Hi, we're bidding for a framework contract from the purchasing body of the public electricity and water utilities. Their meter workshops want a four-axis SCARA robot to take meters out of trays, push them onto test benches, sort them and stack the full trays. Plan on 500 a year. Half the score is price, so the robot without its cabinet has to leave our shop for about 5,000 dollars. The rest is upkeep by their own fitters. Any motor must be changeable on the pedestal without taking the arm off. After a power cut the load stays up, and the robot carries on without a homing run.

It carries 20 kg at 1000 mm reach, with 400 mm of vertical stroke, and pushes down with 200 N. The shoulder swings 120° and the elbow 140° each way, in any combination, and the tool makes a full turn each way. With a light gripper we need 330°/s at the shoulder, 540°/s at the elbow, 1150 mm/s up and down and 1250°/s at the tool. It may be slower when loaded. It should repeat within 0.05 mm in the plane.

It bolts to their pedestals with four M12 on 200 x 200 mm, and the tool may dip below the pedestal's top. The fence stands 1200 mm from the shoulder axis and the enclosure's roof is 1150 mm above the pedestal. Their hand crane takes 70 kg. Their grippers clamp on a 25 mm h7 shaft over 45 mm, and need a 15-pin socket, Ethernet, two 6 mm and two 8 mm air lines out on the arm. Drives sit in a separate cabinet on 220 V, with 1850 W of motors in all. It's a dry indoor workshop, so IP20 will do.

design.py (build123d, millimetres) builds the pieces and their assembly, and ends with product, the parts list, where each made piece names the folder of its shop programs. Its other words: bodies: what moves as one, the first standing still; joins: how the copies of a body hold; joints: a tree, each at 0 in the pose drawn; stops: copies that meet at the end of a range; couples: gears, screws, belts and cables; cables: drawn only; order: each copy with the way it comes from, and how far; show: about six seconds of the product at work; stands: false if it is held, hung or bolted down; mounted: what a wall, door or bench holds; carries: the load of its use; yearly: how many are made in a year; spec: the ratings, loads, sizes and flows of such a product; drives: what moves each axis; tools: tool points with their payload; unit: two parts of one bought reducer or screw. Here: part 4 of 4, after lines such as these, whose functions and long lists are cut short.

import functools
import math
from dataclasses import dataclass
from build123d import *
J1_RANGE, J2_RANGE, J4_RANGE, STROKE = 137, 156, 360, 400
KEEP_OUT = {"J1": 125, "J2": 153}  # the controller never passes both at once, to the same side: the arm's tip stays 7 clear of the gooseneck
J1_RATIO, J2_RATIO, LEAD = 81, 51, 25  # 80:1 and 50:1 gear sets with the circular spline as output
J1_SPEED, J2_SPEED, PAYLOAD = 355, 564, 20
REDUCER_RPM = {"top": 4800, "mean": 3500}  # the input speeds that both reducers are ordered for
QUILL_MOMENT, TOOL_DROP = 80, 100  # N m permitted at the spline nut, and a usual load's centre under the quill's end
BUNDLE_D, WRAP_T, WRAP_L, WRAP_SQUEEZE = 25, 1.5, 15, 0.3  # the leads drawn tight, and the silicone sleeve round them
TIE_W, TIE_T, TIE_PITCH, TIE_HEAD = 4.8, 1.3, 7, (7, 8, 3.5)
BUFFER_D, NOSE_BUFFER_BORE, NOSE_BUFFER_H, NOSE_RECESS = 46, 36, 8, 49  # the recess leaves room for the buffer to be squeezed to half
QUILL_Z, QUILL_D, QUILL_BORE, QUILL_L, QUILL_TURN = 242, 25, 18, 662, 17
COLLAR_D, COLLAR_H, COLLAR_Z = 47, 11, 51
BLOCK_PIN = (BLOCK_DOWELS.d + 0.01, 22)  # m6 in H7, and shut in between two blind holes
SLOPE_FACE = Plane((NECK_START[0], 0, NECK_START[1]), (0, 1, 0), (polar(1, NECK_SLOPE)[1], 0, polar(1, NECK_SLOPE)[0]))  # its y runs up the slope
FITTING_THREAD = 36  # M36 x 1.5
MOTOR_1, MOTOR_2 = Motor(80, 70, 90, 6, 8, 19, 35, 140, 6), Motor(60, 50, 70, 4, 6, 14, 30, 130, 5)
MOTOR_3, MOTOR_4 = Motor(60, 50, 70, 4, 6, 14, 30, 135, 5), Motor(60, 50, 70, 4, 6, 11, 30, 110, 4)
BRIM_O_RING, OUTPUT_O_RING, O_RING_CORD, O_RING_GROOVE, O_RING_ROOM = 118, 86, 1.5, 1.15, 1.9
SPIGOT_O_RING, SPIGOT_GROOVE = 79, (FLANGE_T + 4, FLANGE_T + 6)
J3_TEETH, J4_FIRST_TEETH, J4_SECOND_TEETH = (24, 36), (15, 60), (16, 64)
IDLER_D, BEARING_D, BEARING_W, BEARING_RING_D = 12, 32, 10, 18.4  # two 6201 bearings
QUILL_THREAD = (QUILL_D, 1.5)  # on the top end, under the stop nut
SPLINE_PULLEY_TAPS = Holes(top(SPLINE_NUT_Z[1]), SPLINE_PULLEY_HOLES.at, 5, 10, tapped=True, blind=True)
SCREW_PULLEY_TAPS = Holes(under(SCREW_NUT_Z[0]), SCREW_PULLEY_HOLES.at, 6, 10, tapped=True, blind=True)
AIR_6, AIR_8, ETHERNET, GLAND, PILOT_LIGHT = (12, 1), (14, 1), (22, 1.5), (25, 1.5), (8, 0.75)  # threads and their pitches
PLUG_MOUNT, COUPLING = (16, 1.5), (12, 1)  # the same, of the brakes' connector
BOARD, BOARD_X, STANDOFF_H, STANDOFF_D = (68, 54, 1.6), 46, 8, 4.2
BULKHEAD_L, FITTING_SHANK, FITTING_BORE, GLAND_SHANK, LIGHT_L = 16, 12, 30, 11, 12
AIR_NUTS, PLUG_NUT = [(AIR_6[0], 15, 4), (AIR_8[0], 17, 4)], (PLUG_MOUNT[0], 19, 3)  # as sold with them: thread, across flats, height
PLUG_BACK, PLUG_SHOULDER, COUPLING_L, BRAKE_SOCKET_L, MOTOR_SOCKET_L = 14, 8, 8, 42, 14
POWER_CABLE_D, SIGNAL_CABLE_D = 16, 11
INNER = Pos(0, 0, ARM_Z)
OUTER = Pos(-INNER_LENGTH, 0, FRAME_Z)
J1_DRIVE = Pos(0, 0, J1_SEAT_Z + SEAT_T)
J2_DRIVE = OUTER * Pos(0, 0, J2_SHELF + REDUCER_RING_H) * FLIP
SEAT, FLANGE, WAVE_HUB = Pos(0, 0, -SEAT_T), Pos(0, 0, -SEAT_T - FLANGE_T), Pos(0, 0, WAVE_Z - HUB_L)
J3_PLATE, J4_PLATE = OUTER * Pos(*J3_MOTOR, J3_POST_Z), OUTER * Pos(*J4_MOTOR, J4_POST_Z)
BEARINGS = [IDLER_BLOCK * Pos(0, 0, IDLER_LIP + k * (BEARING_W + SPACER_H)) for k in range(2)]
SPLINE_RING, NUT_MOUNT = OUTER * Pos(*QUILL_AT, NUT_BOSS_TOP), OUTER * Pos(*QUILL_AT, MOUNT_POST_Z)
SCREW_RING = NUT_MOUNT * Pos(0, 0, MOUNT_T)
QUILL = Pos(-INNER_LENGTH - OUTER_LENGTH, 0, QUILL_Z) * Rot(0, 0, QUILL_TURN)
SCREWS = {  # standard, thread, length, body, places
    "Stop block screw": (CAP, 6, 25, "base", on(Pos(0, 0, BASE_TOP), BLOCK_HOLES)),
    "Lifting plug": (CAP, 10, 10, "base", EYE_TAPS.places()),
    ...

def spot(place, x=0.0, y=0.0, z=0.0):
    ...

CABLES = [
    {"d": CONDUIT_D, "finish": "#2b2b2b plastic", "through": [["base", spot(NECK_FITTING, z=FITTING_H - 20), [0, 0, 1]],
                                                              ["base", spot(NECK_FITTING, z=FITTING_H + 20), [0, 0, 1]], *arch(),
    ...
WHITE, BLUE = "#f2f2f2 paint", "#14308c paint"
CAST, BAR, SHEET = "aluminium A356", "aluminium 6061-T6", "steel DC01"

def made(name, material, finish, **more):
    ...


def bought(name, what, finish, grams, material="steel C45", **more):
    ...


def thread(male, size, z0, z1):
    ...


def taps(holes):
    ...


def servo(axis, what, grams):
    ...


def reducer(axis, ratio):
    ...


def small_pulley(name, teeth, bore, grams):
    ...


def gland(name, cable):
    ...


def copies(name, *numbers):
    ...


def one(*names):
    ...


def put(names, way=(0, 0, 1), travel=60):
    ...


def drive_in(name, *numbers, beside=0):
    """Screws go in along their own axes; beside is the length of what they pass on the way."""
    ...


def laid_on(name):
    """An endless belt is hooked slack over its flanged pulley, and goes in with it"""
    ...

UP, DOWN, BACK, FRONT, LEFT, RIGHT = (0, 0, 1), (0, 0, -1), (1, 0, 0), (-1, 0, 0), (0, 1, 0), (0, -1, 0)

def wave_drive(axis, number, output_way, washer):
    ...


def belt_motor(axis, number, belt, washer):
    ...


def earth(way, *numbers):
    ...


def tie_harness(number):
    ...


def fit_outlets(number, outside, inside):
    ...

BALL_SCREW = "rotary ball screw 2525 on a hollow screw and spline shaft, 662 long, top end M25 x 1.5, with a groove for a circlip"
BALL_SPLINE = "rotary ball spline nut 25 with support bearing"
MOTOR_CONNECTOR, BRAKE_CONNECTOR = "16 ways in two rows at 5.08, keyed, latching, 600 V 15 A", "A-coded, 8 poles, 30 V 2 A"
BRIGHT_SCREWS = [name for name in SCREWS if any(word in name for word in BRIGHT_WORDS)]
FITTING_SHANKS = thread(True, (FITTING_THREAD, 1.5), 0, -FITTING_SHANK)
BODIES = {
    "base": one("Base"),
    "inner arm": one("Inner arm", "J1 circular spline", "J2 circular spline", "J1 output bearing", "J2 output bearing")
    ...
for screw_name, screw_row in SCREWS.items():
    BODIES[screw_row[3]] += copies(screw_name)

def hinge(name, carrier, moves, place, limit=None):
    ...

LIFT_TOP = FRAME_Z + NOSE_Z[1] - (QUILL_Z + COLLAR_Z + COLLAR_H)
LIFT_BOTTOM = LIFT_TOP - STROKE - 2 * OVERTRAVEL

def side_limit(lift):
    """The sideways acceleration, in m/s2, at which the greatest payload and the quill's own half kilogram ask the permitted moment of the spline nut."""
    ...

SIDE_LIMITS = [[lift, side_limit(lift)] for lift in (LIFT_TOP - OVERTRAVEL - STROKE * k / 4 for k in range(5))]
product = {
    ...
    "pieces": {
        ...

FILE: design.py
        **made("Drive seat", BAR, "aluminium"), **made("J1 motor flange", BAR, "aluminium"), **made("J2 motor flange", BAR, "aluminium"),
        **made("J1 wave hub", "steel C45", "blackened steel"), **made("J2 wave hub", "steel C45", "blackened steel"),
        **made("Rear plate", BAR, WHITE), **made("Connector panel", SHEET, WHITE), **made("Gland plate", SHEET, WHITE),
        **made("Board bracket", SHEET, "zinc steel"), **made("Encoder board", "FR4", "green"),
        **made("Gooseneck", CAST, WHITE), **made("Neck cover", SHEET, WHITE), **made("Heel cover", SHEET, WHITE),
        **made("Inner arm", BAR, WHITE), **made("Access lid", "aluminium 5052-H32", WHITE), **made("End cap", "ABS", "#14308c plastic"),
        **made("Frame", CAST, BLUE), **made("Nose", BAR, BLUE), **made("Hood", "ABS V0", "#f4f4f4 plastic"),
        **made("Motor plate", SHEET, "zinc steel"), **made("Idler block", BAR, "aluminium"), **made("Bearing retainer", SHEET, "zinc steel"),
        **made("Idler shaft", "alloy steel 42CrMo4", "steel"), **made("Idler pulley", BAR, "grey anodised aluminium"),
        **made("Spline nut pulley", BAR, "grey anodised aluminium"), **made("Screw nut pulley", BAR, "grey anodised aluminium"),
        **made("Inner spacer", "steel C45", "steel"), **made("Outer spacer", "steel C45", "steel"),
        **made("Nut mount", BAR, "aluminium"), **made("Stop collar", "alloy steel 42CrMo4", "nickel"), **made("Buffer seat", "alloy steel 42CrMo4", "blackened steel"),
        **made("Stop nut", "alloy steel 42CrMo4", "nickel", threads=thread(False, QUILL_THREAD, 0, COLLAR_H)),
        **made("Deck leg", SHEET, "zinc steel"), **made("User deck", SHEET, WHITE),
        **made("Neck anchor", SHEET, "zinc steel"), **made("Deck anchor", SHEET, "zinc steel"),
        **servo("J1", "AC servo motor 220 V 750 W, 2.39 N m, 80 frame, absolute encoder, shaft seal", 2900),
        **servo("J2", "AC servo motor 220 V 500 W, 1.6 N m, 60 frame, absolute encoder, shaft seal", 1700),
        **servo("J3", "AC servo motor 220 V 400 W, 1.27 N m, 60 frame, absolute encoder, 24 V brake 1.5 N m", 1800),
        **servo("J4", "AC servo motor 220 V 200 W, 0.64 N m, 60 frame, absolute encoder, 24 V brake 1.5 N m", 1350),
        **reducer("J1", J1_RATIO), **reducer("J2", J2_RATIO),
        **bought("Quill", BALL_SCREW, "chrome", 1180, "bearing steel 100Cr6", threads=thread(True, QUILL_THREAD, QUILL_L, QUILL_L - COLLAR_H - 3)),
        **bought("Screw nut", BALL_SCREW, "steel", 640, "bearing steel 100Cr6", threads=taps(SCREW_PULLEY_TAPS)),
        **bought("Screw nut ring", BALL_SCREW, "steel", 430, "bearing steel 100Cr6"),
        **bought("Spline nut", BALL_SPLINE, "steel", 780, "bearing steel 100Cr6", threads=taps(SPLINE_PULLEY_TAPS)),
        **bought("Spline nut ring", BALL_SPLINE, "steel", 430, "bearing steel 100Cr6"),
        **bought("Screw nut bearing", BALL_SCREW, "chrome", 9, "bearing steel 100Cr6"),
        **bought("Spline nut bearing", BALL_SPLINE, "chrome", 9, "bearing steel 100Cr6"),
        **bought("Buffer", "urethane buffer ring 27 x 46 x 5", "black plastic", 7, "TPU"),
        **bought("Nose buffer", f"urethane buffer ring {NOSE_BUFFER_BORE} x {BUFFER_D} x {NOSE_BUFFER_H}, 95 Shore A", "black plastic", 6, "TPU"),
        **bought("Circlip", "round wire circlip DIN 7993 A 25", "blackened steel", 1.9, "spring steel"),
        **bought("Stop pad", "rubber buffer pad 18 x 18 x 6, 90 Shore A", "#c8c8c8 rubber", 2.5, "rubber NBR"),
        **small_pulley("J3 motor pulley", J3_TEETH[0], MOTOR_3.shaft, 55), **small_pulley("J4 motor pulley", J4_FIRST_TEETH[0], MOTOR_4.shaft, 21),
        **bought("Idler pinion", f"flanged steel timing pulley AT5, {J4_SECOND_TEETH[0]} teeth, plain bore {IDLER_D} H7", "blackened steel", 95),
        **bought("J3 belt", "steel-corded polyurethane timing belt 16 AT5-690", "black rubber", 38, "TPU"),
        **bought("J4 first belt", "steel-corded polyurethane timing belt 16 AT5-450, high-power grade (44 N a cm and tooth)", "black rubber", 26, "TPU"),

        **bought("J4 second belt", "steel-corded polyurethane timing belt 32 AT5-500, high-power grade (44 N a cm and tooth)", "black rubber", 58, "TPU"),
        "Bearing outer ring": {"bought": "BEARING 6201"}, "Bearing inner ring": {"bought": "BEARING 6201"},
        **{f"{name} O-ring": {"bought": f"ORING {bore}x{O_RING_CORD}"}  # NBR, 70 Shore A
           for name, bore in (("Brim", BRIM_O_RING), ("Output", OUTPUT_O_RING), ("Seat", SPIGOT_O_RING),
                              ("J1 pilot", MOTOR_1.pilot), ("J2 pilot", MOTOR_2.pilot))},
        "Slot washer": {"bought": "ISO7089 M5"}, "Tension nut": {"bought": "ISO4035 M4"}, "Standoff": {"bought": f"STANDOFF M3x{STANDOFF_H}"},
        "Hood insert": {"bought": "INSERT M4x8"}, "Deck washer": {"bought": "ISO7089 M4"},
        "Mount dowel": {"bought": "ISO2338 5x16"}, "Ring dowel": {"bought": "ISO2338 3x12"},
        **bought("Stop dowel", f"hardened dowel pin ISO 8734 10 m6 x {BLOCK_PIN[1]}", "steel", 13, "bearing steel 100Cr6"),
        **bought("Air nut 6", "bulkhead nut M12 x 1", "nickel", 3, "brass C360", threads=thread(False, AIR_6, 0, AIR_NUTS[0][2])),
        **bought("Air nut 8", "bulkhead nut M14 x 1", "nickel", 4, "brass C360", threads=thread(False, AIR_8, 0, AIR_NUTS[1][2])),
        **bought("Motor plug", f"male panel connector with shrouded pins, {MOTOR_CONNECTOR}", "black plastic", 22, "PA6"),
        **bought("Motor socket", f"female cable connector, finger-safe, {MOTOR_CONNECTOR}", "black plastic", 24, "PA6"),
        **bought("Brake plug", f"male M12 panel connector, {BRAKE_CONNECTOR}", "nickel", 18, "brass C360",
                 threads=thread(True, PLUG_MOUNT, 0, PLUG_SHOULDER) + thread(True, COUPLING, PLUG_SHOULDER, PLUG_SHOULDER + COUPLING_L)),
        **bought("Brake socket", f"female M12 cable connector, {BRAKE_CONNECTOR}", "black plastic", 16, "PA6", threads=thread(False, COUPLING, 0, COUPLING_L + 1)),
        **bought("Socket nut", "panel nut M16 x 1.5", "nickel", 3, "brass C360", threads=thread(False, PLUG_MOUNT, 0, PLUG_NUT[2])),
        **bought("Locking ring", "pair of slit taper locking rings 12 x 15 x 4.5", "steel", 2),
        **bought("Shim ring", "shim ring DIN 988 12 x 18 x 1", "steel", 1.1),
        **bought("End washer 6", "shaft end washer 6.6 x 24 x 3", "blackened steel", 10),
        **bought("End washer 5", "shaft end washer 5.5 x 20 x 3", "blackened steel", 7),
        **bought("End washer 4", "shaft end washer 4.5 x 16 x 3", "blackened steel", 4),
        **bought("Earth lug", "crimp ring terminal M4", "tin", 1, "copper"),
        **bought("Bonding washer", "serrated lock washer DIN 6798 A 3.2", "zinc steel", 0.05, "spring steel"),
        **bought("Window grommet", "rubber grommet edging, 190 long", "black rubber", 6, "rubber EPDM"),
        **bought("Earth washer", "serrated lock washer DIN 6798 A 4.3", "zinc steel", 0.1, "spring steel"),
        **bought("Harness sleeve", f"silicone sheet {WRAP_T} thick, {WRAP_L} x 82, wrapped round the harness", "grey rubber", 2, "silicone"),
        **bought("Cable tie", f"cable tie {TIE_W} x 200, 220 N", "black plastic", 1, "PA6"),
        **bought("Backup battery", "battery box with two ER14505 primary cells, 3.6 V, with fuse, lead and keyed plug", "black plastic", 48, "ABS"),
        **bought("Neck fitting", "swivel conduit fitting for 38 mm conduit, M36 x 1.5", "#e4e4e4 plastic", 62, "PA6", threads=FITTING_SHANKS),
        **bought("Hood fitting", "ball-joint conduit fitting for 38 mm conduit, M36 x 1.5", "#e4e4e4 plastic", 62, "PA6", threads=FITTING_SHANKS),
        **bought("Fitting nut", "lock nut M36 x 1.5", "#e4e4e4 plastic", 6, "PA6", threads=thread(False, (FITTING_THREAD, 1.5), 0, 6)),
        **gland("Power gland", POWER_CABLE_D), **gland("Signal gland", SIGNAL_CABLE_D),
        **bought("Gland nut", "lock nut M25 x 1.5", "#dcdcdc plastic", 3, "PA6", threads=thread(False, GLAND, 0, 6)),
        **bought("Air union 6", "push-in bulkhead union for 6 mm tube", "nickel", 20, "brass C360", threads=thread(True, AIR_6, 0, -BULKHEAD_L)),
        **bought("Air union 8", "push-in bulkhead union for 8 mm tube", "nickel", 27, "brass C360", threads=thread(True, AIR_8, 0, -BULKHEAD_L)),
        **bought("Ethernet port", "RJ45 panel coupler M22 x 1.5", "#dcdcdc plastic", 14, "PA6", threads=thread(True, ETHERNET, 0, -BULKHEAD_L)),
        **bought("Ethernet nut", "lock nut M22 x 1.5", "#dcdcdc plastic", 2, "PA6", threads=thread(False, ETHERNET, 0, 5)),
        **bought("User socket", "D-sub socket DA-15 with a 16-way header at its back", "nickel", 11, SHEET),
        **bought("Jack screw", "D-sub jack screw M3", "nickel", 0.9, "brass C360", threads=thread(True, (3, 0.5), 0, -5)),
        **bought("Status lamp", "indicator lamp 24 V 0.5 W, 8 mm", "green plastic", 4, "PC", threads=thread(True, PILOT_LIGHT, 0, -LIGHT_L)),
        **bought("Brake button", "push button 24 V 1 A, 8 mm", "nickel", 5, "brass C360", threads=thread(True, PILOT_LIGHT, 0, -LIGHT_L)),
        **bought("Lamp nut", "panel nut M8 x 0.75", "nickel", 2, "brass C360", threads=thread(False, PILOT_LIGHT, 0, 3)),
        **{name: {"bought": f"{standard} M{d}x{length}"} | ({"finish": "#d2d2d2 zinc"} if name in BRIGHT_SCREWS else {})
           for name, (standard, d, length, _, _) in SCREWS.items()},
    },
    "bodies": BODIES,
    "joins": [*[[c, "Quill-1", "clamp"] for c in one("Stop collar", "Stop nut")], *[[c, "Board bracket-1", "press"] for c in copies("Standoff", 1, 2, 3, 4)],
              *[[c, "Hood-1", "press"] for c in copies("Hood insert", 1, 2)],  # knurled, and pressed in hot
              *[[c, "Idler shaft-1", "press"] for c in copies("Bearing inner ring", 1, 2) + one("Idler pinion")],
              *[[c, part, "press"] for c in copies("Stop dowel", 1, 2) for part in one("Base", "Stop block")], ["Ring dowel-1", "Base-1", "press"],
              *[[c, "Frame-1", "press"] for c in copies("Mount dowel", 1, 2)], *[[c, "Stop block-1", "glue"] for c in copies("Stop pad", 1, 2)],
              ["Window grommet-1", "Rear plate-1", "press"], ["Buffer-1", "Buffer seat-1", "glue"], ["Nose buffer-1", "Nose-1", "glue"],
              ["Motor socket-1", "Motor plug-1", "snap"], ["Circlip-1", "Quill-1", "snap"],
              *[[c, part, "tie"] for k, anchor in enumerate(one("Neck anchor", "Deck anchor"), 1) for c in copies("Cable tie", 2 * k - 1, 2 * k)
                for part in [anchor] + copies("Harness sleeve", k)]],
    # The ranges of J1 and J2 are the controller's; their stop screws meet the block's pads and the lug a few degrees further on.
    "joints": [
        hinge("J1", "base", "inner arm", INNER, J1_RANGE),
        hinge("J2", "inner arm", "outer arm", OUTER, J2_RANGE) | {"keep_out": KEEP_OUT},
        hinge("J4", "outer arm", "spline nut", SPLINE_RING, J4_RANGE),
        # From stop to stop; the controller uses the middle 400. At the bottom the quill reaches below the foot, so the robot stands on a pedestal.
        {"name": "J3", "type": "slide", "on": "spline nut", "moves": "quill", "at": spot(SPLINE_RING), "axis": UP, "range": [LIFT_BOTTOM, LIFT_TOP]},
        hinge("J1 rotor", "base", "J1 rotor", J1_DRIVE * FLANGE), hinge("J2 rotor", "outer arm", "J2 rotor", J2_DRIVE * FLANGE),
        hinge("screw nut", "outer arm", "screw nut", SCREW_RING), hinge("J3 rotor", "outer arm", "J3 rotor", J3_PLATE),
        hinge("idler", "outer arm", "idler", BEARINGS[1]), hinge("J4 rotor", "outer arm", "J4 rotor", J4_PLATE),
    ],
    "stops": [{"joint": "J3", "at": LIFT_TOP, "between": ["Stop collar-1", "Nose buffer-1"]},
              {"joint": "J3", "at": LIFT_BOTTOM, "between": ["Stop nut-1", "Buffer-1"]}],
    "couples": [
        {"follows": "J1 rotor", "drive": "J1", "ratio": J1_RATIO, "between": one("J1 wave generator", "J1 circular spline"), "unit": True},
        {"follows": "J2 rotor", "drive": "J2", "ratio": -J2_RATIO, "between": one("J2 wave generator", "J2 circular spline"), "unit": True},
        {"follows": "screw nut", "drive": "J3", "ratio": -360 / LEAD, "between": one("Screw nut", "Quill"), "unit": True},
        {"follows": "J3 rotor", "drive": "screw nut", "between": one("J3 motor pulley", "Screw nut pulley"), "belt": "J3 belt-1"},
        {"follows": "idler", "drive": "J4", "between": one("Idler pinion", "Spline nut pulley"), "belt": "J4 second belt-1"},
        {"follows": "J4 rotor", "drive": "idler", "between": one("J4 motor pulley", "Idler pulley"), "belt": "J4 first belt-1"},
    ],
    # The motors have no fans: their losses, some 60 W in the base and 70 W under the hood, leave through flanges, posts and castings.
    # The controller keeps the torques of J1 and J2, with what each throws on the other, under their peaks, and the tilt of the J1 bearing under its 580 N m.
    # With 20 kg at full reach (400 N m at rest) J3 thus lifts at 8 m/s2; quill up and elbow square, J1 swings at 290 degrees a second, J2 at 420.
    # It also keeps the quill's moment under QUILL_MOMENT: 71 MPa in the 25/18 tube, and under 40 % of the spline nut's static rating. So J1 and J2 slow down
    # as J3 goes out, until what they give the load sideways, by turning and by gathering speed, is within SIDE_LIMITS: with 20 kg 22 m/s2 at the top and
    # 6.8 at the bottom, where J2 turns at 236 degrees a second at most, and J1 with the arm stretched at 149. A load off the quill's axis counts against it.
    # At top speed both wave generators turn at just under 4800 rpm, where the usual greased unit ends; the controller keeps their mean over a cycle
    # within REDUCER_RPM as well.
    "drives": [  # motor x ratio x efficiency; the drivers hold J1's peak to what its reducer bears, and J4's to what its belts do
        {"joint": "J1", "by": one("J1 motor", "J1 rotor"), "rated": 150, "peak": 395, "speed": J1_SPEED, "input_rpm": REDUCER_RPM},
        {"joint": "J2", "by": one("J2 motor", "J2 rotor"), "rated": 64, "peak": 190, "speed": J2_SPEED, "input_rpm": REDUCER_RPM},
        {"joint": "J3", "by": one("J3 motor", "J3 rotor"), "rated": 430, "peak": 1290, "speed": 1300, "brake": True, "with": "J4"},
        {"joint": "J4", "by": one("J4 motor", "J4 rotor"), "rated": 9.4, "peak": 25, "speed": 1400, "brake": True},
    ],
    "tools": [{"on": "Quill-1", "at": spot(QUILL), "payload_kg": PAYLOAD, "quill_moment": QUILL_MOMENT, "side_limits": SIDE_LIMITS}],
    "cables": CABLES,
    "order": [
        put(one("Base")), put(copies("Stop dowel", 1, 2)), put(one("Stop block")), drive_in("Stop block screw"),
        put(copies("Stop pad", 1, 2), UP, 30), drive_in("Lifting plug"), put(one("Ring dowel"), UP, 20),
        wave_drive("J1", 1, UP, "End washer 6-1"), put(["@J1 drive"], UP, 200), put(one("Clamp ring")), drive_in("J1 reducer screw"),
        put(one("Inner arm")), drive_in("J1 output screw"), drive_in("J1 stop screw"), drive_in("J2 stop screw"),
        {"group": "outer arm", "steps": [
            put(one("Frame")), put(copies("Mount dowel", 1, 2), UP, 20),
            wave_drive("J2", 2, DOWN, "End washer 5-1"), put(["@J2 drive"], UP, 140), drive_in("J2 reducer screw"),
            put(one("Spline nut ring", "Spline nut") + copies("Spline nut bearing", 1, 2), UP, 160),
            drive_in("Spline flange screw"), put(one("Nose"), DOWN), drive_in("Nose screw"), put(one("Nose buffer"), DOWN, 10),
            put(one("Spline nut pulley"), UP, 90), drive_in("Spline pulley screw"),
            {"group": "idler", "steps": [
                put(one("Idler block")), put(one("Bearing outer ring", "Bearing inner ring")), put(one("Inner spacer", "Outer spacer")),
                put(copies("Bearing outer ring", 2) + copies("Bearing inner ring", 2)),
                put(one("Bearing retainer")), drive_in("Retainer screw"), put(copies("Tension nut", 3), FRONT, 6), drive_in("Tension screw", 3),
                {"group": "pinion", "steps": [put(one("Idler shaft")), put(one("Idler pinion"), DOWN)]}, put(["@pinion"], DOWN), laid_on("J4 second belt")]},
            put(["@idler"], UP, 100), put(copies("Slot washer", 7, 8, 9)), drive_in("Idler block screw"),
            belt_motor("J3", 1, "J3 belt", "End washer 5-2"), put(["@J3 drive"], UP, 80),
            put(one("Shim ring")), put(one("Locking ring")), put(one("Idler pulley")), put(copies("End washer 6", 2)), drive_in("Idler end screw"),
            {"group": "quill", "steps": [
                put(one("Quill", "Screw nut", "Screw nut ring") + copies("Screw nut bearing", 1, 2)), put(one("Nut mount"), DOWN, 320),
                put(one("Buffer seat"), UP, 390), drive_in("Screw flange screw"),
                put(one("Screw nut pulley"), DOWN, 320), drive_in("Screw pulley screw"), put(one("Buffer"), UP, 360)]},
            put(["@quill"], UP, 320), drive_in("Mount screw"),
            belt_motor("J4", 2, "J4 first belt", "End washer 4-1"), put(["@J4 drive"], UP, 160),
            put(copies("Slot washer", *range(1, 7)), UP, 10), drive_in("Plate screw"),
            {"group": "deck", "steps": [
                put(one("User deck")), put(one("Hood fitting", "Status lamp", "Brake button"), UP, 30),
                put(one("Fitting nut") + copies("Lamp nut", 1, 2), DOWN, 20),
                *fit_outlets(2, UP, DOWN), put(copies("Deck leg", 1, 2), DOWN), put(one("Deck anchor"), BACK),
                put(copies("Deck washer", 1, 2, 3, 4), DOWN, 10), drive_in("Deck screw"), drive_in("Deck anchor screw")]},
            put(["@deck"], UP, 180), drive_in("Leg screw"),
            put(copies("Earth washer", 7), UP, 10), put(copies("Earth lug", 7), UP, 10), drive_in("Arm earth screw")]},
        put(["@outer arm"], UP, 40), drive_in("J2 output screw"),
        {"group": "gooseneck", "steps": [put(one("Gooseneck")), put(one("Rear plate"), FRONT, 20), drive_in("Gooseneck screw"),
                                         put(one("Window grommet"), FRONT, 20), *earth(FRONT, 6),
                                         put(one("Neck fitting"), UP, 30)]},
        put(["@gooseneck"], BACK), drive_in("Rear plate screw"),
        *earth(BACK, 1, 2, 3, 4),
        {"group": "panel", "steps": [
            put(one("Connector panel")), *fit_outlets(1, BACK, FRONT), put(one("Gland plate"), BACK),
            put(copies("Bonding washer", 1, 2), BACK, 10), drive_in("Gland plate screw"),
            put(one("Power gland", "Signal gland"), BACK, 30), put(copies("Gland nut", 1, 2), FRONT, 20),
            {"group": "board", "steps": [
                put(one("Board bracket")), put(copies("Standoff", 1, 2, 3, 4), RIGHT, 10),
                put(one("Motor plug", "Brake plug"), RIGHT, 20), drive_in("Connector screw"), put(one("Socket nut"), LEFT, 20), *earth(LEFT, 5)]},
            put(["@board"], FRONT, 30), drive_in("Bracket screw"),
            put(one("Encoder board", "Backup battery"), LEFT, 8), drive_in("Board screw"), drive_in("Battery screw"),
            put(one("Motor socket", "Brake socket"), LEFT, 15)]},
        put(["@panel"], BACK, 145), drive_in("Panel screw"),
        {"group": "anchor", "steps": [put(one("Neck anchor")), *tie_harness(1)]}, put(["@anchor"], tuple(SLOPE_FACE.z_dir), 40), drive_in("Neck anchor screw"),
        *tie_harness(2),
        put(one("Neck cover"), (1, 0, 0.5), 30), drive_in("Slope cover screw"), put(copies("Bonding washer", 3, 4), BACK, 10), drive_in("Back cover screw"),
        put(one("Heel cover"), (1, 0, -0.9), 20), put(copies("Bonding washer", 5, 6), (1, 0, -0.9), 10), drive_in("Heel cover screw"),
        # The harness and its conduit are threaded through the hood before it goes on; for service it slides back along them
        {"group": "hood", "steps": [put(one("Hood")), put(copies("Hood insert", 1, 2), DOWN, 15)]},
        put(["@hood"], UP, 430), drive_in("Hood screw"), put(copies("Deck washer", 5, 6, 7, 8), UP, 30), drive_in("Well screw"),
        put(one("Stop collar"), DOWN, 80), put(one("Circlip"), DOWN), put(one("Stop nut"), UP, 20), drive_in("Collar screw"),
        put(copies("Access lid", 1), UP, 20), drive_in("J1 lid screw"), put(copies("Access lid", 2), DOWN, 20), drive_in("J2 lid screw"),
        put(copies("End cap", 1), BACK, 20), drive_in("Tail cap screw"), put(copies("End cap", 2), FRONT, 20), drive_in("Tip cap screw"),
    ],
    "show": [
        {"move": {"J1": 45, "J2": 70, "J3": 60, "J4": 0}, "seconds": 1.0},
        {"move": {"J3": -200}, "seconds": 0.7},
        {"move": {"J3": 60}, "seconds": 0.7},
        {"move": {"J1": -95, "J2": -90, "J4": 180}, "seconds": 1.5},
        {"move": {"J3": -200, "J4": 270}, "seconds": 0.7},
        {"move": {"J3": 60}, "seconds": 0.6},
        {"move": {"J1": 0, "J2": 0, "J3": 0, "J4": 0}, "seconds": 1.0},
    ],
    "stands": False,
    "mounted": ["Base-1"],
    "spec": {"grams": 62000, "volts": 220, "watts": 1850, "ip": 20,
             "loads": [{"on": "Quill-1", "newtons": 200, "way": UP, "at": spot(QUILL)},
                       {"on": "Quill-1", "newtons": round(PAYLOAD * side_limit(0)), "way": LEFT, "at": spot(QUILL, z=-TOOL_DROP)}]},
    "carries": [{"on": ["Quill-1"], "newtons": 200}],
}
